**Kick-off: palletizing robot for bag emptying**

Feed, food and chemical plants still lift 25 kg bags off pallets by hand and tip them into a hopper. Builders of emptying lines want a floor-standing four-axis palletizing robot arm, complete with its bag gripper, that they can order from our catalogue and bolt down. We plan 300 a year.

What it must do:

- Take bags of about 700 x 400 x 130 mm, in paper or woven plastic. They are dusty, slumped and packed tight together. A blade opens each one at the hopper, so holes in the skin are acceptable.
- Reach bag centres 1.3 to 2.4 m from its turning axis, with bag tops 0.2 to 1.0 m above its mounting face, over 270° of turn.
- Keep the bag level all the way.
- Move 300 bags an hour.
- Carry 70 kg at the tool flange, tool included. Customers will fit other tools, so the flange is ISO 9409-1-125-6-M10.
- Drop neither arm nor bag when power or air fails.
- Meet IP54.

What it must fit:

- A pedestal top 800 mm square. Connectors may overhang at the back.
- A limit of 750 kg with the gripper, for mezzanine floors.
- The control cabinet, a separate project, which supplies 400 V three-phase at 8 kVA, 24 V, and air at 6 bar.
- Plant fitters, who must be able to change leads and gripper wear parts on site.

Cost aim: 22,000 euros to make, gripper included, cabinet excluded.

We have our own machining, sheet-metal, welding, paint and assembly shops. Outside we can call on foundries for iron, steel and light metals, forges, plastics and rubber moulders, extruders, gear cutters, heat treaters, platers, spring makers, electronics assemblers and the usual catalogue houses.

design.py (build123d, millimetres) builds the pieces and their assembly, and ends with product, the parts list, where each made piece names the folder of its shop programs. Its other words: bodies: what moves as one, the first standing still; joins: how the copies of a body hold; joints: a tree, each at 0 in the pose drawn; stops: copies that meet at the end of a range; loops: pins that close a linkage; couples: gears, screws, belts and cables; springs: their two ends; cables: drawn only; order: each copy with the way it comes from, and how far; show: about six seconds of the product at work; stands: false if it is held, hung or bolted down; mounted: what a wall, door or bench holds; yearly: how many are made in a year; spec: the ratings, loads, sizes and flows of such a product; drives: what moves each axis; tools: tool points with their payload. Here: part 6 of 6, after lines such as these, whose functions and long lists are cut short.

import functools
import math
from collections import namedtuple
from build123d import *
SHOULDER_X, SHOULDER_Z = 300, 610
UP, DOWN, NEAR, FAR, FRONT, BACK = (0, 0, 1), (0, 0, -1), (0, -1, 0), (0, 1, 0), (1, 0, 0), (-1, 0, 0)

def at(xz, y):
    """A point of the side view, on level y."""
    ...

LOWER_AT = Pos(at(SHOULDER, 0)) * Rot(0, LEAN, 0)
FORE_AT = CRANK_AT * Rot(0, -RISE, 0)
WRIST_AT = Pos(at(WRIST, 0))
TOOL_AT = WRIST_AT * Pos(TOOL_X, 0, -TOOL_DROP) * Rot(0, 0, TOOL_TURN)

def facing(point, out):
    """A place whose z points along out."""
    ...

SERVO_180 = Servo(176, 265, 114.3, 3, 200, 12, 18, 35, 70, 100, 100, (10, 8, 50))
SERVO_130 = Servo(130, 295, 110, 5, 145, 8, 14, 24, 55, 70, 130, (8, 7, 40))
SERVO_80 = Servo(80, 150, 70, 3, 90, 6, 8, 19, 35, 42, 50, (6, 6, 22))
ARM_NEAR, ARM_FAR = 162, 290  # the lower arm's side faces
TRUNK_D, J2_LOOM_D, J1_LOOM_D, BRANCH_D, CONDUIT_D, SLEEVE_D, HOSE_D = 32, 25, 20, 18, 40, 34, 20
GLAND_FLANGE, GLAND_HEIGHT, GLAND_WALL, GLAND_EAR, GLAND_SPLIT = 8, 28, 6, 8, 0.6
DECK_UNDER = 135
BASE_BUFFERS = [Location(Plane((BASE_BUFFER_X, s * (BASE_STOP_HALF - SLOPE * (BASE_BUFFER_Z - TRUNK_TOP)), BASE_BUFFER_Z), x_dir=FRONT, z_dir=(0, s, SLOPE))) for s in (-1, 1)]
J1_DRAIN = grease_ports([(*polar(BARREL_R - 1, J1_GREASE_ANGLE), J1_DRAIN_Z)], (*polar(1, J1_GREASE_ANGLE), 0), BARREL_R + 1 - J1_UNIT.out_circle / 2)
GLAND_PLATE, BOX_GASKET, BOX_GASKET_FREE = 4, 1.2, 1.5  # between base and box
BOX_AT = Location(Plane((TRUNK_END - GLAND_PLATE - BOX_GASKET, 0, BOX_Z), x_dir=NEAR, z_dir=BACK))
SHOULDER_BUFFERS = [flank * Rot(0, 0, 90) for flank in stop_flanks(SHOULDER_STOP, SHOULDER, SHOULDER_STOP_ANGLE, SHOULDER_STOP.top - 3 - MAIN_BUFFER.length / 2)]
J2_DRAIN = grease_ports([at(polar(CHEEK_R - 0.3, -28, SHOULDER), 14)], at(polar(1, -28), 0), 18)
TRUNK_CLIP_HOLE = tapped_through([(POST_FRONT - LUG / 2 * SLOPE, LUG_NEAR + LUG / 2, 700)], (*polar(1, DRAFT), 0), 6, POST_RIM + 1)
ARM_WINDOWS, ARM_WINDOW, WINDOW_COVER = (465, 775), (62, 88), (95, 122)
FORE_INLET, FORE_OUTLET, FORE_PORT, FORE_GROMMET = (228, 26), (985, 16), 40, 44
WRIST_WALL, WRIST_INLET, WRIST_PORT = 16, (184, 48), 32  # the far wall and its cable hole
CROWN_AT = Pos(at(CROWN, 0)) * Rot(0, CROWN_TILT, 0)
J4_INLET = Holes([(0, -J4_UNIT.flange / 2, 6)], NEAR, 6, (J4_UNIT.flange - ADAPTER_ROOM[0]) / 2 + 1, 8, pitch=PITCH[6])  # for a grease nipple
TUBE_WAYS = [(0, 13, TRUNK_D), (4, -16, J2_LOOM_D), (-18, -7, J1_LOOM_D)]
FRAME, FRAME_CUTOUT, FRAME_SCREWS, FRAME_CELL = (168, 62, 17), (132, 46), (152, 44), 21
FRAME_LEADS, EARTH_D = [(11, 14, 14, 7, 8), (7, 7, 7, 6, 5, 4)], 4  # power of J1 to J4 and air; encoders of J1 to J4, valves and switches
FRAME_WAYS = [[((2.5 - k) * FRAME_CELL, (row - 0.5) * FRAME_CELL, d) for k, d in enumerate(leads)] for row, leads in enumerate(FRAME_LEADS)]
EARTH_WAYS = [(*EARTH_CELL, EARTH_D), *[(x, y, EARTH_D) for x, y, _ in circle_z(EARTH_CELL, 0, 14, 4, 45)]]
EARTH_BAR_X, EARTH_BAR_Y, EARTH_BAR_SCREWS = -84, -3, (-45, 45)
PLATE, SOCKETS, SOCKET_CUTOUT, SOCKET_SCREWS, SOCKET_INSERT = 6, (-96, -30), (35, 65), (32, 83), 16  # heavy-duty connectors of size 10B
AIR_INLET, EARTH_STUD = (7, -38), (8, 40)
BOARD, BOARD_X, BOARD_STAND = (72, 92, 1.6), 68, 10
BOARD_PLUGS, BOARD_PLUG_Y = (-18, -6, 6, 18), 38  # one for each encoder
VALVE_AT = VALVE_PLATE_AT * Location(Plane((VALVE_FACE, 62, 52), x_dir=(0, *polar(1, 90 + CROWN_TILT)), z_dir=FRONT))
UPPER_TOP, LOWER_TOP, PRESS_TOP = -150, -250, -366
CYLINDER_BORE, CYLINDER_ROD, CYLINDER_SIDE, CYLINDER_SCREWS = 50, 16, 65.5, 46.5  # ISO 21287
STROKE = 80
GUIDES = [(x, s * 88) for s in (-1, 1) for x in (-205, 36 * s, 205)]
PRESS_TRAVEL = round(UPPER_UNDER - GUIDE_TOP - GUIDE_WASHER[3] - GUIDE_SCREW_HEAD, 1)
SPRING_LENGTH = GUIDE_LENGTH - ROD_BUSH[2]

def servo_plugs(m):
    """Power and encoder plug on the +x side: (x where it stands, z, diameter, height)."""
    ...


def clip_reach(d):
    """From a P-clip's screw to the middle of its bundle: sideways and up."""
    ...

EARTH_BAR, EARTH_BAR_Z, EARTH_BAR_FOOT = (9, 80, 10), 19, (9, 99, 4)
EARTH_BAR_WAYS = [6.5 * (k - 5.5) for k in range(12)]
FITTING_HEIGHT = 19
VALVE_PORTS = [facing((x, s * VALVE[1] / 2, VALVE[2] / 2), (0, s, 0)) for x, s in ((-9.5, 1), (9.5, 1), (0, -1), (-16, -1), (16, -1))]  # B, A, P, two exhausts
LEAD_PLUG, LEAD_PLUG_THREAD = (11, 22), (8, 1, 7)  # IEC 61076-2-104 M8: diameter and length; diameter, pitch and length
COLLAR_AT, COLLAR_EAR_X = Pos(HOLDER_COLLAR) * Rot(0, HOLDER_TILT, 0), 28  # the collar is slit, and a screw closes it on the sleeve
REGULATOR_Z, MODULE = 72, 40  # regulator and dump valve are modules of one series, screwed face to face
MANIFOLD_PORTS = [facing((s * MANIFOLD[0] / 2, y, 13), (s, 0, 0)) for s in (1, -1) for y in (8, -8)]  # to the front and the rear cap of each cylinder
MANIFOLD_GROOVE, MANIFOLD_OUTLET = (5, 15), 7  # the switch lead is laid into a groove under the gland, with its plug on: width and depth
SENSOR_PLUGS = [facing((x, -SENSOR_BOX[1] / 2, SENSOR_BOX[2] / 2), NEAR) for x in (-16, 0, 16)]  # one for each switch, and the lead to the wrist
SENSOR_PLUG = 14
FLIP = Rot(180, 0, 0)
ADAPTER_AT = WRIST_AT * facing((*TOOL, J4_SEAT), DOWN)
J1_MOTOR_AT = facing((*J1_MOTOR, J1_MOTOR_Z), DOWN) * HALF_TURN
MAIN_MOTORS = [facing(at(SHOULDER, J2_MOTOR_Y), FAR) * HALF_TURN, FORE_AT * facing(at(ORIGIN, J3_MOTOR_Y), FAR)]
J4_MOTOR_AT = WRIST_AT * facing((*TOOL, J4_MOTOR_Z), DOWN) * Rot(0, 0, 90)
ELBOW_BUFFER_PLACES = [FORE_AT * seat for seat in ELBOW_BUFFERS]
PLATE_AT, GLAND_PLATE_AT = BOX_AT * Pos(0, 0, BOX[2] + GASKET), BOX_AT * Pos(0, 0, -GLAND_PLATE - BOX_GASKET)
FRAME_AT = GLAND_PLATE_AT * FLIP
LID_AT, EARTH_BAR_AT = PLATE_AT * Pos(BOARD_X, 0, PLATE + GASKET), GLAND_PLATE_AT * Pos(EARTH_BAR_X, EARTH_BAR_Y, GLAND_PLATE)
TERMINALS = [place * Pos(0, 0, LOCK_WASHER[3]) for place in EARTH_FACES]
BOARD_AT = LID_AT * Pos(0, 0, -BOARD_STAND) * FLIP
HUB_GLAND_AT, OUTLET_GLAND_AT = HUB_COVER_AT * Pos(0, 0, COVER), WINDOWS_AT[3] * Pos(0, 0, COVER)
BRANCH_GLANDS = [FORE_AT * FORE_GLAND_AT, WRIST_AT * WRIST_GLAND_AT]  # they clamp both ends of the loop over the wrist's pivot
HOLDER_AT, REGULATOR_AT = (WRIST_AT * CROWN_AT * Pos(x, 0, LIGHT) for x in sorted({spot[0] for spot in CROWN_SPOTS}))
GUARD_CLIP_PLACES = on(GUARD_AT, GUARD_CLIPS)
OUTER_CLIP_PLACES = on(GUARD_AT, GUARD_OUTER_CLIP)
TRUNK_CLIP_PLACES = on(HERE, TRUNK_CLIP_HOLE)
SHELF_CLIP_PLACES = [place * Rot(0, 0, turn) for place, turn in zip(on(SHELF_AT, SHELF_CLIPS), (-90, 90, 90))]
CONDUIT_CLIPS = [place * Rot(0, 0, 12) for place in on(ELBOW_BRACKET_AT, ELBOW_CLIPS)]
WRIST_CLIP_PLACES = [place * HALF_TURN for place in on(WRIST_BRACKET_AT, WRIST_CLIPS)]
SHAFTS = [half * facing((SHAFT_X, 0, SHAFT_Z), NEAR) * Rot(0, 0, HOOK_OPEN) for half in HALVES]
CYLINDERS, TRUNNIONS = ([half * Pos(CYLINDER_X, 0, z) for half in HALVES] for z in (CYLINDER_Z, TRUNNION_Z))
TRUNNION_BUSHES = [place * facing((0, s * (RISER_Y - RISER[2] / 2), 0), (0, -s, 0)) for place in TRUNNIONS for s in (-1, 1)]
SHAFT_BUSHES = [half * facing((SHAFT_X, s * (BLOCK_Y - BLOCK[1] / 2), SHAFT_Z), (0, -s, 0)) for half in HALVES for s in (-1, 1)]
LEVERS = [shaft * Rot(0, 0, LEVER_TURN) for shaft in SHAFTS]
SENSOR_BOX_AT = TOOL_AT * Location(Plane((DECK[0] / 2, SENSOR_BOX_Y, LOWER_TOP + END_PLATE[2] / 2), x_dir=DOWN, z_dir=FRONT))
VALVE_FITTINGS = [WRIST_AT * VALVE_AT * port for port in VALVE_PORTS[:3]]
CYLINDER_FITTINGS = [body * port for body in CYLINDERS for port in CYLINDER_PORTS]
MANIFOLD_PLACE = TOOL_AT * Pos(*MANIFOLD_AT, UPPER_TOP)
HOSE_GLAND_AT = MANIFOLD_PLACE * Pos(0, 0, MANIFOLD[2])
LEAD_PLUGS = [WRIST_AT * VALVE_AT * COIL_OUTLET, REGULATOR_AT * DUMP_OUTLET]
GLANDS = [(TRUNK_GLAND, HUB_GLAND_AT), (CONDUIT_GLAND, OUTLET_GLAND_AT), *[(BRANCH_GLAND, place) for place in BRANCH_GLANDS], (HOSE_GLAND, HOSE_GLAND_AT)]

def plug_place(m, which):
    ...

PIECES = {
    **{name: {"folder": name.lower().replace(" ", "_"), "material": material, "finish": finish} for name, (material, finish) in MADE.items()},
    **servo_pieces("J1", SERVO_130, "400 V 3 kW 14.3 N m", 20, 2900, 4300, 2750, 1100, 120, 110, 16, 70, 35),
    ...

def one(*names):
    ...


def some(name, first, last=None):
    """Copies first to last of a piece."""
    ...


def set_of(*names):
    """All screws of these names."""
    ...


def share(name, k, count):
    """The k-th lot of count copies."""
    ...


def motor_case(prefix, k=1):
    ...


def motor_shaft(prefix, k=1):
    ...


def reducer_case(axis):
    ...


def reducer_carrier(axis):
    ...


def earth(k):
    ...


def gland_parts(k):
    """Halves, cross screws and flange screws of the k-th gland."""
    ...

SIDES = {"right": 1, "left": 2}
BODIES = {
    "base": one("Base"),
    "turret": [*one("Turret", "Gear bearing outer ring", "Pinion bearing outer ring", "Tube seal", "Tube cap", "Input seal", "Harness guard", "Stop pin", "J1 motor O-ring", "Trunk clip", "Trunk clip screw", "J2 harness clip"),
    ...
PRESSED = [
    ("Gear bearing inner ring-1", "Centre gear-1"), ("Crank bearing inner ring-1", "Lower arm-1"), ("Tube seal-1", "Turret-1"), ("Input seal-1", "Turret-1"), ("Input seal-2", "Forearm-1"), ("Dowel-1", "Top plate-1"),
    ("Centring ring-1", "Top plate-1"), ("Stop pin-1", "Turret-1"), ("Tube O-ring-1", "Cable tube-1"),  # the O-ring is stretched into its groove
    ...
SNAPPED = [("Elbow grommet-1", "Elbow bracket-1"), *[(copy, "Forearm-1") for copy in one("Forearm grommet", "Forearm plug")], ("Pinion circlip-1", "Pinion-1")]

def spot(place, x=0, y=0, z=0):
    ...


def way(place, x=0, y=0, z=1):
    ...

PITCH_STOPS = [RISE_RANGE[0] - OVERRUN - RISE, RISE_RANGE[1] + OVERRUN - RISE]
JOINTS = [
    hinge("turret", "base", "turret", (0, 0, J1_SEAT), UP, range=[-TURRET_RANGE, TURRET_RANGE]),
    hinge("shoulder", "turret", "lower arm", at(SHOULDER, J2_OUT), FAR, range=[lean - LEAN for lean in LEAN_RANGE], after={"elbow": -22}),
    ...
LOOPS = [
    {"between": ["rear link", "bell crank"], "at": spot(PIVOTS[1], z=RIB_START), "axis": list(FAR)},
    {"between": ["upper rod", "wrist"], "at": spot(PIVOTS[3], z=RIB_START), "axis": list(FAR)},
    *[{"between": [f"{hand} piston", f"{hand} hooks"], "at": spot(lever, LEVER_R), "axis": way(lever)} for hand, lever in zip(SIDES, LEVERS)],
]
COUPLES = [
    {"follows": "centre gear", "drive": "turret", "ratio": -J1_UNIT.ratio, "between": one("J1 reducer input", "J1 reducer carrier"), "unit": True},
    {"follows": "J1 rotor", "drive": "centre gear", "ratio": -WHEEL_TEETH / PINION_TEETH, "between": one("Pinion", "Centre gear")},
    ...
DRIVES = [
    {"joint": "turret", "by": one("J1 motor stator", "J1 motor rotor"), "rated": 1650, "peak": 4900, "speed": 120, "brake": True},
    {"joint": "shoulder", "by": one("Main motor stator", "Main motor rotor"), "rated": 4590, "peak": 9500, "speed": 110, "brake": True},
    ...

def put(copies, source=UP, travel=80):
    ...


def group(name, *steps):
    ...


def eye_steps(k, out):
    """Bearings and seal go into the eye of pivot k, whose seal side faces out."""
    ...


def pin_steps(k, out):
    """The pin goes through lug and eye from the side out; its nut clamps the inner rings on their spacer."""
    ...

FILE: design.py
def reducer(axis):
    return [*reducer_case(axis), *reducer_carrier(axis), *["J1 reducer input-1"] * (axis == "J1")]


def motor(prefix, k=1):
    return [*motor_case(prefix, k), *motor_shaft(prefix, k)]


def geared_motor(axis, unit, out, *fasteners):
    """The reducer's input gear is drawn onto the motor's shaft on the bench."""
    return group(f"{axis} motor", put(unit), put(f"{axis} reducer input-1", out), *[put(copy, out, 160) for copy in fasteners])


def earth_steps(k, out, travel=40):
    return [put(copy, out, travel) for copy in earth(k)]


def buffer_steps(name, seats, first):
    """Buffers go onto their seats; first is the number of their first pair of screws."""
    return [put(copies, way(seat), 40) for k, seat in enumerate(seats) for copies in (f"{name}-{k + 1}", share("Buffer screw", first + k, 2))]


def gland_steps(k):
    """The halves close round the lead and are screwed to each other, then down."""
    parts, place = gland_parts(k), GLANDS[k - 1][1]
    return [*[put(copy, way(place, s, 0, 0), 20) for copy, s in zip(parts, (1, -1, 1, -1))], put(parts[4:], way(place), 45)]


def cylinder_steps(k):
    """A cylinder gets its clevis, trunnion flange and fittings, and a riser on each pin."""
    place = CYLINDERS[k - 1]
    return [put([f"Cylinder {part}-{k}" for part in ("body", "rod", "switch")]), put(f"Trunnion flange-{k}"), put(share("Cylinder screw", k, 4)), put(some("Tube fitting", 2 * k + 2, 2 * k + 3), way(place, -1, 0, 0), 20),
            group(f"clevis {k}", put(f"Clevis-{k}"), *[put(copy, way(place, 0, s, 0), 20) for copy, s in zip(share("Clevis bush", k, 2), (-1, 1))]), put(f"@clevis {k}", DOWN),
            *[step for j in (2 * k - 1, 2 * k) for step in (group(f"riser {j}", put(f"Riser-{j}"), put(f"Trunnion bush-{j}", way(TRUNNION_BUSHES[j - 1]))), put(f"@riser {j}", way(TRUNNION_BUSHES[j - 1], z=-1), 40))]]


def hook_steps(k):
    shaft = SHAFTS[k - 1]
    return [put(f"Hook shaft-{k}"), put(f"Lever-{k}", way(shaft), 120), put(f"Lever pin-{k}", way(LEVERS[k - 1], 0, 1, 0), 50), put(share("Hook", k, 4), way(shaft, 1, 0, 0), 40), put(share("Hook pin", k, 4), way(shaft, 0, -1, 0), 40),
            *[put(f"@block {j}", way(SHAFT_BUSHES[j - 1], z=-1), 40) for j in (2 * k - 1, 2 * k)]]

CROWN_WAY, VALVE_WAY, TOOL_Y = way(WRIST_AT * CROWN_AT), way(WRIST_AT * VALVE_AT), way(TOOL_AT, 0, 1, 0)
# The base is hoisted by its eye bolts onto an open stand, where its underside is in reach; the turret by the eye bolt on its stop block
ORDER = [
    put("Base-1"),
    *buffer_steps("Stop buffer", BASE_BUFFERS, 1), put("Drain plug-1", J1_DRAIN.out, 20), put(one("Reducer dowel", "Grease way O-ring")), *earth_steps(6, DOWN),
    group("turret",
          put("Turret-1"),
          group("J1 gearing", put(reducer("J1")), put("Centre gear-1"), put(set_of("Centre gear screw")), put(one("Gear bearing inner ring", "Gear bearing outer ring"))),
          put("Reducer dowel-2", DOWN), put("@J1 gearing", DOWN, 140), put(set_of("J1 case screw"), DOWN),
          put("Tube seal-1"), put("Stop pin-1", DOWN), put(set_of("Cheek screw"), NEAR, 20), put("Drain plug-2", J2_DRAIN.out, 20), *buffer_steps("Shoulder buffer", SHOULDER_BUFFERS, 3)),
    put("@turret", UP, 120), put(set_of("J1 output screw"), DOWN),
    group("cable tube", put("Cable tube-1"), put("Tube O-ring-1", UP, 220), put("Tube liner-1", DOWN, 280)),
    put("@cable tube", DOWN, 400), put("Tube retainer-1", DOWN, 160), put(set_of("Tube retainer screw"), DOWN), put("Tube cap-1", UP, 20), put(set_of("Tube cap screw"), UP, 15),
    group("pinion", put("Pinion-1"), put(one("Pinion bearing inner ring", "Pinion bearing outer ring")), put("Pinion circlip-1")),
    group("J1 motor", put(motor("J1")), put("@pinion", DOWN), put("Pinion washer-1", DOWN), put("Pinion screw, thread lock-1", DOWN, 100)),
    put("J1 motor O-ring-1"), put("@J1 motor", UP, 140), put(set_of("J1 motor screw")), *earth_steps(2, UP),
    put("Trunk clip-1", TRUNK_CLIP_HOLE.out, 40), put("Trunk clip screw-1", TRUNK_CLIP_HOLE.out, 30),
    put("Input seal-1", NEAR), put("Reducer dowel-3", FAR), put(reducer("J2"), FAR, 220), put(set_of("J2 case screw"), FAR),
    geared_motor("J2", motor("Main", 1), FAR, "Bonded seal-1", "Input gear screw-1"), put("@J2 motor", NEAR, 220), put(set_of("J2 motor screw"), NEAR), put(some("Grease plug", 1, 2)), put(some("Grease plug", 3, 4), NEAR, 20),
    group("lower arm",
          put("Lower arm-1"),
          group("bell crank", put("Bell crank-1"), put(one("Crank bearing inner ring", "Crank bearing outer ring"), FAR), put("Bearing retainer-1", FAR), put(set_of("Retainer screw"), FAR), *eye_steps(3, NEAR)),
          put("Crank shim-1", NEAR), put("@bell crank", NEAR), put([*some("Reducer dowel", 4, 5), *some("Grease way O-ring", 2, 3)], NEAR), put(some("Grease plug", 7, 8), FAR, 140)),
    put("@lower arm", FAR, 140), put(set_of("J2 output screw"), FAR), *earth_steps(3, FAR, 120),
    group("rear link", put("Rear link-1"), *eye_steps(1, FAR), *eye_steps(2, FAR)),
    put("@rear link", NEAR, 60), *pin_steps(1, FAR), *pin_steps(2, FAR),
    put("Upper rod-1", NEAR), *pin_steps(3, NEAR),
    group("forearm",
          put("Forearm-1"), put("Input seal-2", NEAR), *earth_steps(4, NEAR), put("Reducer dowel-6", FAR), put(reducer("J3"), FAR, 160), put(set_of("J3 case screw"), FAR),
          geared_motor("J3", motor("Main", 2), FAR, "Bonded seal-2", "Input gear screw-2"), put("@J3 motor", NEAR, 130), put(set_of("J3 motor screw"), NEAR), put(some("Grease plug", 5, 6), NEAR, 20),
          *eye_steps(5, FAR), put("Pivot seal-6", NEAR), put(one("Forearm plug", "Blanking plug"), FAR, 20), put(["Forearm grommet-1", *some("Blanking plug", 2, 3)], NEAR, 20),
          *buffer_steps("Elbow buffer", ELBOW_BUFFER_PLACES, 5)),
    put("@forearm", NEAR, 200), put(set_of("J3 output screw"), FAR),
    group("wrist",
          put("Wrist-1"), *eye_steps(4, FAR), *earth_steps(5, FAR),
          group("J4 drive",
                put(reducer("J4")), put("Grease plug-9", DOWN), put("Motor adapter-1"), put(one("Adapter dowel", "J4 motor O-ring")), put("Grease nipple-1", way(ADAPTER_AT, *J4_INLET.out), 20),
                geared_motor("J4", motor("J4"), DOWN, "J4 input screw-1"), put("@J4 motor"), put(set_of("J4 motor screw"))),
          put("@J4 drive", DOWN, 200), put(set_of("J4 case screw"), DOWN, 90)),
    put("@wrist", FRONT, 200),
    put("Wrist pin-1", FAR, 180), put(share("Pin screw", 5, 4), FAR, 30), put("Wrist sleeve-1", NEAR), put("Tab washer-5", NEAR), put("Lock nut-5", NEAR), put("Wrist cap-1", NEAR), put(set_of("Wrist cap screw"), NEAR),
    *pin_steps(4, FAR), *gland_steps(3), *gland_steps(4),
    group("gland plate",
          put("Gland plate-1"), put(one("Cable frame", "Cable frame inserts"), FRONT), put(set_of("Cable frame screw"), FRONT), put("Earth bar-1", BACK), put(set_of("Earth bar screw"), BACK),
          put("Loom shelf-1", FRONT), put(set_of("Shelf screw"), FRONT), put(one("Trunk base clip", "J2 base clip", "J1 base clip")), put(set_of("Shelf clip screw"))),
    put("@gland plate", BACK), put("Box gasket-1", BACK), put("Connector box-1", BACK), put(set_of("Box screw"), BACK, 30), *earth_steps(7, BACK),
    group("connector plate",
          put("Connector plate-1"), put(one("Harness socket", "Signal socket"), BACK), put(set_of("Socket screw"), BACK), put("Air inlet-1", BACK), put("Air inlet nut-1", FRONT),
          *earth_steps(1, FRONT)),
    group("battery lid", put("Battery lid-1"), put(some("Standoff", 1, 4), FRONT), put("Encoder battery board-1", FRONT), put(set_of("Board screw"), FRONT)),
    put("Plate gasket-1", BACK), put("@connector plate", BACK), *[put(f"Side {part}-{k}", out) for k, out in ((1, NEAR), (2, FAR)) for part in ("gasket", "cover")],
    put(some("Base cover screw", 1, 4), NEAR), put(some("Base cover screw", 5, 8), FAR), put(set_of("Connector plate screw"), BACK),
    put("Lid gasket-1", BACK), put("@battery lid", BACK), put(set_of("Lid screw"), BACK),
    group("guard", put("Harness guard-1"), put(some("J1 harness clip", 1, 2), FAR), put(some("Clip screw", 1, 2), FAR), put("J2 harness clip-1", NEAR), put("Clip screw-7", NEAR)),
    put("@guard", NEAR), put(set_of("Guard screw, thread lock"), NEAR),
    *[group(f"{name} cover", put(f"{name.title()} cover-1"), *gland_steps(k), put(share("Gland nut", k, 4), NEAR)) for k, name in ((1, "hub"), (2, "outlet"))],
    put([*one("Hub gasket", "Head gasket"), *some("Window gasket", 3, 4)], FAR), put(some("Window gasket", 1, 2), NEAR),
    put("@hub cover", FAR), put("@outlet cover", FAR), put(["Head cover-1", "Window cover-3"], FAR), put(some("Window cover", 1, 2), NEAR),
    put(some("Arm cover screw", 1, 8), NEAR), put(some("Arm cover screw", 9, 28), FAR),
    group("wrist bracket", put("Wrist bracket-1"), put(some("Harness clip", 1, 2), FAR), put(some("Clip screw", 5, 6), FAR)),
    group("elbow bracket", put("Elbow bracket-1"), put("Elbow grommet-1", NEAR, 20)),
    put("@wrist bracket", NEAR), put("@elbow bracket", NEAR), put(set_of("Elbow bracket screw, thread lock", "Wrist bracket screw, thread lock"), NEAR), put(some("Conduit clip", 1, 2), NEAR), put(some("Clip screw", 3, 4), NEAR),
    put("Valve plate-1", CROWN_WAY), put(one("Hose holder", "Air regulator"), CROWN_WAY), put(set_of("Valve plate screw"), CROWN_WAY, 25),
    put("Dump valve-1", FAR), put(set_of("Dump valve screw"), FAR), put("Collar screw-1", NEAR),
    group("valve", put([*one("Air valve body", "Air valve socket"), *some("Air valve coil", 1, 2)]), *[put(copy, way(WRIST_AT * VALVE_AT * port), 20) for copy, port in zip([*some("Tube fitting", 1, 3), *some("Exhaust throttle", 1, 2)], VALVE_PORTS)]),
    put("@valve", VALVE_WAY), put(set_of("Valve screw"), VALVE_WAY), *[put(f"Valve plug-{k}", way(place), 15) for k, place in enumerate(LEAD_PLUGS, 1)],
    put("Flange dowel-1", DOWN), put("Tool flange-1", DOWN), put(set_of("Tool flange screw"), DOWN),
    group("top plate", put("Top plate-1"), put(one("Centring ring", "Dowel"))), put("@top plate", DOWN), put(set_of("Gripper screw"), DOWN),
    group("gripper",
          put("Lower deck-1"), put(some("Guide bush", 1, 6), DOWN), put(set_of("Bush screw"), DOWN),
          *[group(f"block {j}", put(f"Bearing block-{j}"), put(f"Shaft bush-{j}", way(SHAFT_BUSHES[j - 1]))) for j in (1, 2, 3, 4)],
          *[group(f"{hand} shaft", *hook_steps(k)) for hand, k in SIDES.items()],
          put("@right shaft"), put("@left shaft"), put(set_of("Block screw")),
          put([*some("End plate", 1, 2), *some("Strut", 1, 2)]), put(some("Frame screw", 7, 12), DOWN, 130), put("Sensor box-1", way(SENSOR_BOX_AT)), put(set_of("Sensor box screw"), way(SENSOR_BOX_AT)),
          put(some("Guide rod", 1, 6), UP, 180), put(some("Guide washer", 1, 6)), put(set_of("Guide stop screw, thread lock")),
          *[group(f"{hand} cylinder", *cylinder_steps(k)) for hand, k in SIDES.items()],
          group("upper deck", put("Upper deck-1"), put("@right cylinder", UP, 150), put("@left cylinder", UP, 150), put(some("Riser screw", 5, 12), DOWN), put("Air manifold-1"), *gland_steps(5)),
          put("@upper deck", UP, 140), put(some("Frame screw", 1, 6), UP, 30),
          {"put": some("Clevis pin", 1, 2), "path": [[40 * c for c in TOOL_Y], [0, 0, -140]]}, *[put(f"Clevis pin screw, thread lock-{k}", way(lever, 1, 0, 0), 30) for k, lever in enumerate(LEVERS, 1)],
          put(some("Press spring", 1, 6), DOWN, 140), put("Press plate-1", DOWN), put(set_of("Press plate screw, thread lock"), DOWN)),
    put("@gripper", DOWN), {"put": some("Riser screw", 1, 4), "path": [[0, 0, 50], [260 * c for c in TOOL_Y]]},
]


# ---------------------------------------------------------------- cables and air lines
def cable(d, finish, *stations):
    """A station is (body, point, way); without a way, the cable heads from the station before to the one after."""
    points = [Vector(station[1]) for station in stations]
    ways = [Vector(station[2]) if len(station) > 2 else points[k + 1] - points[k - 1] for k, station in enumerate(stations)]
    return {"d": d, "finish": finish, "through": [[station[0], [round(c, 1) for c in p], [round(c, 3) for c in w.normalized()]] for station, p, w in zip(stations, points, ways)]}


def along(body, frame, *stations):
    """Stations of one body, given in a frame of its own as x, y, z and perhaps a way."""
    return [(body, spot(frame, *s[:3]), *[way(frame, *heading) for heading in s[3:]]) for s in stations]


def leaving(body, place, height, x=0, y=0):
    return body, spot(place, x, y, height), way(place)


def entering(body, place, height, x=0, y=0):
    return body, spot(place, x, y, height), way(place, z=-1)


def plug(body, place, m, which):
    return entering(body, place * plug_place(m, which), servo_plugs(m)[which][3])


def from_socket(k, x, y):
    return leaving("base", PLATE_AT * Pos(SOCKETS[k], 0) * FLIP, SOCKET_INSERT - PLATE, x, y)


def to_socket(k, x, y):
    return entering("base", PLATE_AT * Pos(SOCKETS[k], 0) * FLIP, SOCKET_INSERT - PLATE, x, y)


def through_frame(x, y, _):
    return [leaving("base", FRAME_AT, height, x, -y) for height in (-GLAND_PLATE - 2, FRAME[2] + 2)]


def from_bar(k, sense):
    return "base", spot(EARTH_BAR_AT, sense * EARTH_BAR[0] / 2, EARTH_BAR_WAYS[k], EARTH_BAR_Z), way(EARTH_BAR_AT, sense, 0, 0)


def to_terminal(body, k, rise=0):
    return body, spot(TERMINALS[k], 0, -20, 2.5), way(TERMINALS[k], 0, 1, -rise)


def up_the_tube(k):
    """From where its leads meet in the base, through its clip and up J1."""
    x, y, _ = TUBE_WAYS[k]
    return [LOOMS[k], ("base", LOOM_CLIPS[k] + Vector(10, 0), FRONT), ("base", *LOOM_BENDS[k]), ("base", (x, y, DECK_UNDER - 4), UP), ("turret", (x, y, BUNDLE_TOP), UP)]


def clipped(body, places, d, sense):
    across, up = clip_reach(d)
    return [(body, spot(place, -across, 0, up), way(place, 0, sense, 0)) for place in places]


LEAD, TUBE, EARTH, POWER, SIGNAL = "black rubber", "yellow plastic", "green plastic", 0, 1
# The looms are of torsion cable, good for 180 degrees a metre. Between their clips in the base and on the turret, 0.9 to 1.1 m of each twists freely.
LOOM_CLIPS = [Vector(clipped("base", [place], d, 1)[0][1]) for place, (_, _, d) in zip(SHELF_CLIP_PLACES, TUBE_WAYS)]
LOOMS = [("base", clip - Vector(12, 0), FRONT) for clip in LOOM_CLIPS]
LOOM_BENDS, BUNDLE_TOP = [((-108, 18, 25), (1, -0.1, 0)), ((-92, -15, 32), FRONT), ((-102, -22, 55), (1, 0.3, 0.1))], 470
BREAK_OUTS = along("base", BOX_AT, *[((SOCKETS[POWER] + x) / 2, 22 - 18 * k, 62, (x - SOCKETS[POWER], 0, -50)) for k, (x, _, _) in enumerate(FRAME_WAYS[POWER][:4])])  # brake pair and earth core join each power lead here
LOOM_OF = [2, 1, 0, 0, 0, 0]  # J1 and J2 have a sleeve each; all else runs in the arm's harness
J1_CLIPPED, J2_CLIPPED = clipped("turret", GUARD_CLIP_PLACES[::-1], J1_LOOM_D, -1), clipped("turret", OUTER_CLIP_PLACES, J2_LOOM_D, 1)
J1_FORK, ELBOW_FORK, WRIST_FORK = ("turret", (-304, -40, 440), UP), *along("forearm", FORE_AT, (160, -81.5, 140, (0.2, 0, -1))), *along("wrist", WRIST_AT, (*at(WRIST_INLET, 40), NEAR))
J2_FORK, ARM_FORK = ("turret", (78.5, -224, 585), DOWN), *along("lower arm", LOWER_AT, (0, ARM_FAR - 10, 0, NEAR))
WRIST_MOUTH = entering("wrist", BRANCH_GLANDS[1], GLAND_HEIGHT + 6)
VALVE_PLUG, DUMP_PLUG = (entering("wrist", place, LEAD_PLUG[1]) for place in LEAD_PLUGS)
WRIST_TOP = along("wrist", WRIST_AT, (184, -61.5, 150, UP))[0]
HOLDER_COLLAR_AT = HOLDER_AT * COLLAR_AT
SLEEVE_WAY = [leaving("wrist", HOLDER_COLLAR_AT, -18), leaving("wrist", HOLDER_COLLAR_AT, 30), ("wrist", (1985, 0, 2250), (1, 0, 0.25)), ("wrist", (2132, -10, 2228), (0.85, -0.08, -0.5))]
HOSE_WAY = [SLEEVE_WAY[-1], ("wrist", (2265, -35, 1889), DOWN), ("gripper", (2076, -85, 1606), (-1, -0.2, -0.15)), ("gripper", (1820, -116, 1632), BACK),
            *[entering("gripper", HOSE_GLAND_AT, height) for height in (GLAND_HEIGHT - 6, 0)]]
SWITCH_LEADS = [  # from each cylinder's switch to the sensor box
    [(244, -24, -118, (0.6, -0.8, -0.5)), (262, -74, -146, (0, -1, -0.5)), (258, -96, -172, DOWN)],
    [(-242, -30, -118, (0, -1, -0.5)), (-195, -100, -144, (1, -0.3, 0)), (-48, -121, -146, FRONT), (205, -115, -145, FRONT), (260, -114, -178, DOWN)],
]
CYLINDER_TUBES = [  # to the front and the rear cap of the right cylinder, clear of the open hooks; the left ones are their mirror image
    [(130, -76, -100, (0, 0.3, 1)), (128, -36, -68, FAR), (118, 0, -104, DOWN)],
    [(124, -92, -98, (0, 0.2, 1)), (110, -34, -34, (0, 1, 0.5))],
]

# Supply, all from the control cabinet through the two sockets of the base; its drives, contactors and two-channel stop circuit are left out with it.
#   400 V three-phase, 8 kVA: four servo drives -> power socket -> J1 12 A, J2 and J3 17 A (each 36 A at its peak torque), all on 40 A contacts; J4 2 A (6 A peak) on 16 A contacts.
#   24 V, 5 A, through the signal socket: four brake outputs, each by a pair of its own to the break-out of its motor's power lead; in the wrist's branch, an output for each coil of the hooks' valve
#     and one for the dump valve, and two switch inputs from the gripper's sensor box.
#   5 V, 1 A, through the signal socket: four encoder inputs, and four PTC inputs by a pair in each encoder lead; 3.6 V from the battery board keeps the encoders' count.
#   Earth: power socket -> earth bar -> a conductor each to the four motors, connector box, connector plate, base, turret, lower arm, forearm and wrist. No way or lug takes two.
#   Air, 6 bar: inlet -> arm harness -> dump valve -> regulator -> valve -> hose -> manifold -> cylinders; the exhaust throttles set the hooks' speed.
#   The stop button, an open gate or loss of 24 V cuts the drives and drops the dump valve, which vents the cylinders. A bag then hangs in the hooks' bends, under their shafts. Air comes back slowly, after a reset.
# Leads and tubes that run together in a sleeve, conduit or hose are drawn as one cable
CABLES = [
    # from the sockets, in bows that let the plate come off, through the cable frame to where they are sleeved
    *[cable(d, LEAD, from_socket(POWER, 0, 15 * k - 22), BREAK_OUTS[k]) for k, d in enumerate(FRAME_LEADS[POWER][:4])],
    *[cable(3, LEAD, from_socket(SIGNAL, -10, 8 * k + 2), *along("base", BOX_AT, (-62 - 6 * k, 10 - 14 * k, 90, DOWN)), BREAK_OUTS[k]) for k in range(4)],  # brakes
    *[cable(d, LEAD, BREAK_OUTS[k], *through_frame(*FRAME_WAYS[POWER][k]), LOOMS[LOOM_OF[k]]) for k, d in enumerate(FRAME_LEADS[POWER][:4])],
    *[cable(d, LEAD, from_socket(SIGNAL, 4 - 8 * (k // 3), 10 * (k % 3) - 24), *along("base", BOX_AT, (30 - 9 * k, 45, 64)), *through_frame(*FRAME_WAYS[SIGNAL][k]), LOOMS[LOOM_OF[k]])
      for k, d in enumerate(FRAME_LEADS[SIGNAL])],
    cable(FRAME_LEADS[POWER][4], TUBE, leaving("base", PLATE_AT * Pos(AIR_INLET) * FLIP, 22 - PLATE), *along("base", BOX_AT, (-6, -42, 58)), *through_frame(*FRAME_WAYS[POWER][4]), LOOMS[0]),
    # the battery wires hang in a loop, on which the lid comes out by 100
    *[cable(2.5, LEAD, leaving("base", BOARD_AT, BOARD[2] + 8, x, BOARD_PLUG_Y), *along("base", BOX_AT, (BOARD_X + x, -46, 70, DOWN), (36, -50, 44 - 4 * k, BACK), (16, -30, 74, (-0.4, 0.3, 1))), to_socket(SIGNAL, 10, 26 - 4 * k))
      for k, x in enumerate(BOARD_PLUGS)],
    # J1 and J2
    cable(J1_LOOM_D, LEAD, *up_the_tube(2), ("turret", (-8, -30, 580), (0.15, -0.35, 1)), ("turret", (38, -118, 682), (0.5, -0.9, 0)), *J1_CLIPPED, ("turret", (8, -188, 372), BACK), ("turret", (-165, -150, 365)), ("turret", (-252, -82, 366), (-0.8, 0.6, 0.2)), J1_FORK),
    cable(11, LEAD, J1_FORK, ("turret", (-322, -8, 560), UP), plug("turret", J1_MOTOR_AT, SERVO_130, POWER)),
    cable(7, LEAD, J1_FORK, ("turret", (-316, -24, 600), UP), plug("turret", J1_MOTOR_AT, SERVO_130, SIGNAL)),
    cable(J2_LOOM_D, LEAD, *up_the_tube(1), ("turret", (34, -28, 610), (0.25, -0.15, 1)), ("turret", (70, -131, 733), (0.2, -1, 0)), *J2_CLIPPED, J2_FORK),
    cable(14, LEAD, J2_FORK, ("turret", (82, -273, 537), NEAR), ("turret", (93, -329, 580), (0.6, -0.3, 0.8)), plug("turret", MAIN_MOTORS[0], SERVO_180, POWER)),
    cable(7, LEAD, J2_FORK, ("turret", (104, -290, 510), (0.4, -1, 0)), ("turret", (140, -372, 575)), plug("turret", MAIN_MOTORS[0], SERVO_180, SIGNAL)),
    # harness of the arm: into the lower arm on the shoulder's axis, and over the elbow in a conduit
    cable(TRUNK_D, LEAD, *up_the_tube(0), ("turret", (-10, 18, 562), (-0.15, 0.1, 1)), *clipped("turret", TRUNK_CLIP_PLACES, TRUNK_D, -1), ("turret", (-10, 320, 650)),
          ("turret", (170, 470, SHOULDER_Z), FRONT), entering("turret", HUB_GLAND_AT, GLAND_HEIGHT + 20), ARM_FORK),
    *[cable(d, LEAD, *along("lower arm", LOWER_AT, (x, ARM_FAR - 10, z, NEAR), (2 * x, 220, 60 + z, UP), (2 * x, 220, 200, UP), (2 * x, 220, ARM_WINDOWS[1] - 62, UP), (x, ARM_FAR - 8, ARM_WINDOWS[1] + z, FAR), (x, ARM_FAR + 8, ARM_WINDOWS[1] + z, FAR)))
      for d, x, z in ((BRANCH_D, -7, 0), (14, 9, -3), (7, 5, 10))],  # inside the arm its leads run without their sleeve
    cable(CONDUIT_D, LEAD, *[leaving("lower arm", OUTLET_GLAND_AT, height) for height in (2, GLAND_HEIGHT - 6)], ("lower arm", (330, 465, 1535), (0.15, 0, 1)), ("lower arm", (470, 390, 1870), (0.15, -0.15, 1)), ("forearm", (290, 310, 2130), (-0.85, -0.4, 0.3)),
          ("forearm", (175, 130, 2185), NEAR), ("forearm", (300, -30, 2130), (0.75, -0.3, -0.55)), *clipped("forearm", CONDUIT_CLIPS[::-1], CONDUIT_D, -1), ELBOW_FORK),
    # J3
    cable(14, LEAD, ELBOW_FORK, *along("forearm", FORE_AT, (190, -120, 10, DOWN), (198, -177, -65, (0.2, -1, 0)), (206, -237, -31, (-0.4, -0.7, 0.7))), plug("forearm", MAIN_MOTORS[1], SERVO_180, POWER)),
    cable(7, LEAD, ELBOW_FORK, *along("forearm", FORE_AT, (176, -140, 70), (170, -270, 35)), plug("forearm", MAIN_MOTORS[1], SERVO_180, SIGNAL)),
    # branch to the wrist, through the forearm
    cable(BRANCH_D, LEAD, ELBOW_FORK, *along("forearm", FORE_AT, (200, -108, 64, (0.7, 0.15, -0.9)), (*at(FORE_INLET, -56), FAR), (*at(FORE_INLET, -42), FAR), (290, 20, 18, FRONT), (490, 0, -8, FRONT),
                                                (925, -20, 16, FRONT), (*at(FORE_OUTLET, 40), FAR)),
          leaving("forearm", BRANCH_GLANDS[0], GLAND_HEIGHT), *along("wrist", WRIST_AT, (20, 230, 30, FRONT)), WRIST_MOUTH),
    cable(BRANCH_D, LEAD, WRIST_MOUTH, WRIST_FORK),
    cable(BRANCH_D, LEAD, WRIST_FORK, *along("wrist", WRIST_AT, (*at(WRIST_INLET, -8), NEAR)), *clipped("wrist", WRIST_CLIP_PLACES, BRANCH_D, 1), WRIST_TOP),
    cable(7, LEAD, WRIST_FORK, *along("wrist", WRIST_AT, (196, -52, 33, NEAR), (224, -94, 40, FRONT)), plug("wrist", J4_MOTOR_AT, SERVO_80, POWER)),
    cable(6, LEAD, WRIST_FORK, *along("wrist", WRIST_AT, (198, -41, 66, (0.3, -0.9, 0.2)), (227, -69, 75, FRONT)), plug("wrist", J4_MOTOR_AT, SERVO_80, SIGNAL)),
    # valve and gripper
    cable(4, LEAD, WRIST_TOP, *along("wrist", WRIST_AT, (208, -88, 176, FRONT), (245, -108, 115), (280, -96, 76, FRONT)), VALVE_PLUG),
    cable(4, LEAD, WRIST_TOP, *along("wrist", WRIST_AT, (230, -4, 280, FRONT), (340, 36, 296, FRONT)), DUMP_PLUG),
    cable(4, LEAD, WRIST_TOP, *along("wrist", WRIST_AT, (208, -92, 190), (300, -112, 232), (342, -74, 230, (0.4, 1, 0))), *SLEEVE_WAY, *HOSE_WAY[1:], *along("gripper", MANIFOLD_PLACE, (0, -12.5, 7.5, NEAR), (0, -20, 7.5, NEAR)),
          *along("gripper", TOOL_AT, (-26, -132, -143, FRONT), (190, -118, -146, FRONT), (250, -116, -190, (0.4, 0.2, -1))), entering("gripper", SENSOR_BOX_AT * SENSOR_PLUGS[2], SENSOR_PLUG)),
    cable(8, TUBE, WRIST_TOP, *along("wrist", WRIST_AT, (230, -10, 285, FRONT), (330, 66, 272), (408, 96, 220, (0.8, 0, -0.5))), entering("wrist", REGULATOR_AT * facing((0, 1.5 * MODULE, REGULATOR_Z), FAR), 0)),
    cable(6, TUBE, leaving("wrist", REGULATOR_AT * facing((20, 0, REGULATOR_Z), FRONT), 0), *along("wrist", WRIST_AT, (470, -50, 165, NEAR), (380, -121, 185), (243, -136, 199, BACK), (220, -113, 199, FAR)), entering("wrist", VALVE_FITTINGS[2], FITTING_HEIGHT)),
    *[cable(6, TUBE, leaving("wrist", VALVE_FITTINGS[k], FITTING_HEIGHT), *along("wrist", WRIST_AT, (348 + 10 * k, -73, 211 - 9 * k, (0.4, 1, 0))), leaving("wrist", HOLDER_COLLAR_AT, -18, 6 * k - 3, -5)) for k in (0, 1)],
    cable(SLEEVE_D, LEAD, *SLEEVE_WAY),
    cable(HOSE_D, TUBE, *HOSE_WAY),
    *[cable(6, TUBE, leaving("gripper", MANIFOLD_PLACE * port, MANIFOLD_OUTLET), *along("gripper", TOOL_AT, *[(s * x, y, z, heading) for x, y, z, heading in route]), entering(f"{hand} barrel", fitting, FITTING_HEIGHT))
      for port, fitting, (hand, s, route) in zip(MANIFOLD_PORTS, CYLINDER_FITTINGS, [(hand, s, route) for hand, s in zip(SIDES, (1, -1)) for route in CYLINDER_TUBES])],
    *[cable(3, LEAD, *[entering(f"{hand} barrel", body, height, CYLINDER_SIDE / 2 + out) for height, out in ((STROKE + 12, -2), (50, 3))], *along("gripper", TOOL_AT, *route), entering("gripper", SENSOR_BOX_AT * port, SENSOR_PLUG))
      for hand, body, route, port in zip(SIDES, CYLINDERS, SWITCH_LEADS, SENSOR_PLUGS)],
    # earth: from the bar to the power socket, the motors' leads, the plate and the box, and through the frame to the castings
    cable(EARTH_D, EARTH, from_bar(9, -1), *along("base", BOX_AT, (-114, 26, 44, UP)), to_socket(POWER, -10, -26)),
    *[cable(3, EARTH, from_bar(j, -1), *along("base", BOX_AT, (-108, EARTH_BAR_Y + EARTH_BAR_WAYS[j], 40, UP), (-82, 22 - 18 * k, 68, FRONT)), BREAK_OUTS[k]) for k, j in enumerate((8, 7, 1, 0))],
    cable(EARTH_D, EARTH, from_bar(10, 1), *along("base", BOX_AT, (-20, 34, 34, (1, 0, 0.4)), (14, -12, 104, UP)), to_terminal("base", 0, 0.3)),
    cable(EARTH_D, EARTH, from_bar(11, 1), *along("base", BOX_AT, (44, 44, 12, FRONT), (68, 20, 18, NEAR)), to_terminal("base", 6, 0.2)),
    *[cable(EARTH_D, EARTH, from_bar(j, 1), *through_frame(*hole), end) for j, hole, end in zip((4, 6, 5, 3, 2), EARTH_WAYS, (LOOMS[0], LOOMS[0], to_terminal("base", 5, 0.3), LOOMS[0], LOOMS[2]))],
    cable(EARTH_D, EARTH, J1_FORK, ("turret", (-275, -62, 480), FRONT), ("turret", (-222, -78, 425)), to_terminal("turret", 1)),
    cable(EARTH_D, EARTH, ARM_FORK, *along("lower arm", LOWER_AT, (0, 244, 44, UP), (0, 240, 110, UP), (0, 216, 132, NEAR)), to_terminal("lower arm", 2, 0.2)),
    cable(EARTH_D, EARTH, ELBOW_FORK, *along("forearm", FORE_AT, (126, -74, 72)), to_terminal("forearm", 3)),
    cable(EARTH_D, EARTH, (*WRIST_MOUTH[:2], (1, 0, 0.3)), to_terminal("wrist", 4, 0.6)),
]

product = {
    "name": "Four-axis palletizing robot with bag gripper",
    "yearly": 300,
    "pieces": PIECES,
    "bodies": BODIES,
    "joins": [[a, b, "press"] for a, b in PRESSED] + [[a, b, "snap"] for a, b in SNAPPED],
    "joints": JOINTS,
    "loops": LOOPS,
    "couples": COUPLES,
    "stops": [
        {"joint": "press plate", "at": 0, "between": one("Guide washer", "Guide bush")},
        {"joint": "press plate", "at": PRESS_TRAVEL, "between": one("Guide stop screw, thread lock", "Upper deck")},
        *[{"joint": "wrist pitch", "at": end, "between": ["Bell crank-1", f"Elbow buffer-{k}"]} for end, k in zip(PITCH_STOPS, (3, 2))],
        *[{"joint": f"{hand} cylinder", "at": end, "between": [f"Cylinder rod-{k}", f"Cylinder body-{k}"]} for hand, k in SIDES.items() for end in (0, STROKE)],
    ],
    "springs": [{"copy": f"Press spring-{k}", "from": ["press plate", spot(TOOL_AT, x, y, PRESS_TOP)], "to": ["gripper", spot(TOOL_AT, x, y, PRESS_TOP + SPRING_LENGTH)]} for k, (x, y) in enumerate(GUIDES, 1)],
    "drives": DRIVES,
    "tools": [{"on": "Lower deck-1", "at": spot(TOOL_AT, z=PRESS_TOP), "payload_kg": 45}],  # 70 kg at the flange, less the gripper
    "cables": CABLES,
    "order": ORDER,  # the harnesses are pulled in before the covers go on
    "show": [
        {"move": {"turret": -50, "shoulder": 45, "elbow": -5, "tool": -70}, "seconds": 1.5},  # down to the pallet
        {"move": {"press plate": 40}, "seconds": 0.4},
        {"move": {"right cylinder": STROKE, "left cylinder": STROKE}, "seconds": 0.5},  # the hooks take the bag
        {"move": {"shoulder": -10, "elbow": -15}, "seconds": 1.1},
        {"move": {"turret": 115, "shoulder": 20, "elbow": 15, "tool": 110}, "seconds": 1.6},  # over to the hopper
        {"move": {"right cylinder": 0, "left cylinder": 0, "press plate": 0}, "seconds": 0.5},
        {"move": {"turret": 0, "shoulder": 0, "elbow": 0, "tool": 0}, "seconds": 1.3},
    ],
    "spec": {"grams": 560000, "volts": 400, "watts": 8000, "ip": 54, "mates": [["Tool flange-1", "PCD 125"]]},
    "stands": False,
    "mounted": ["Base-1"],
}
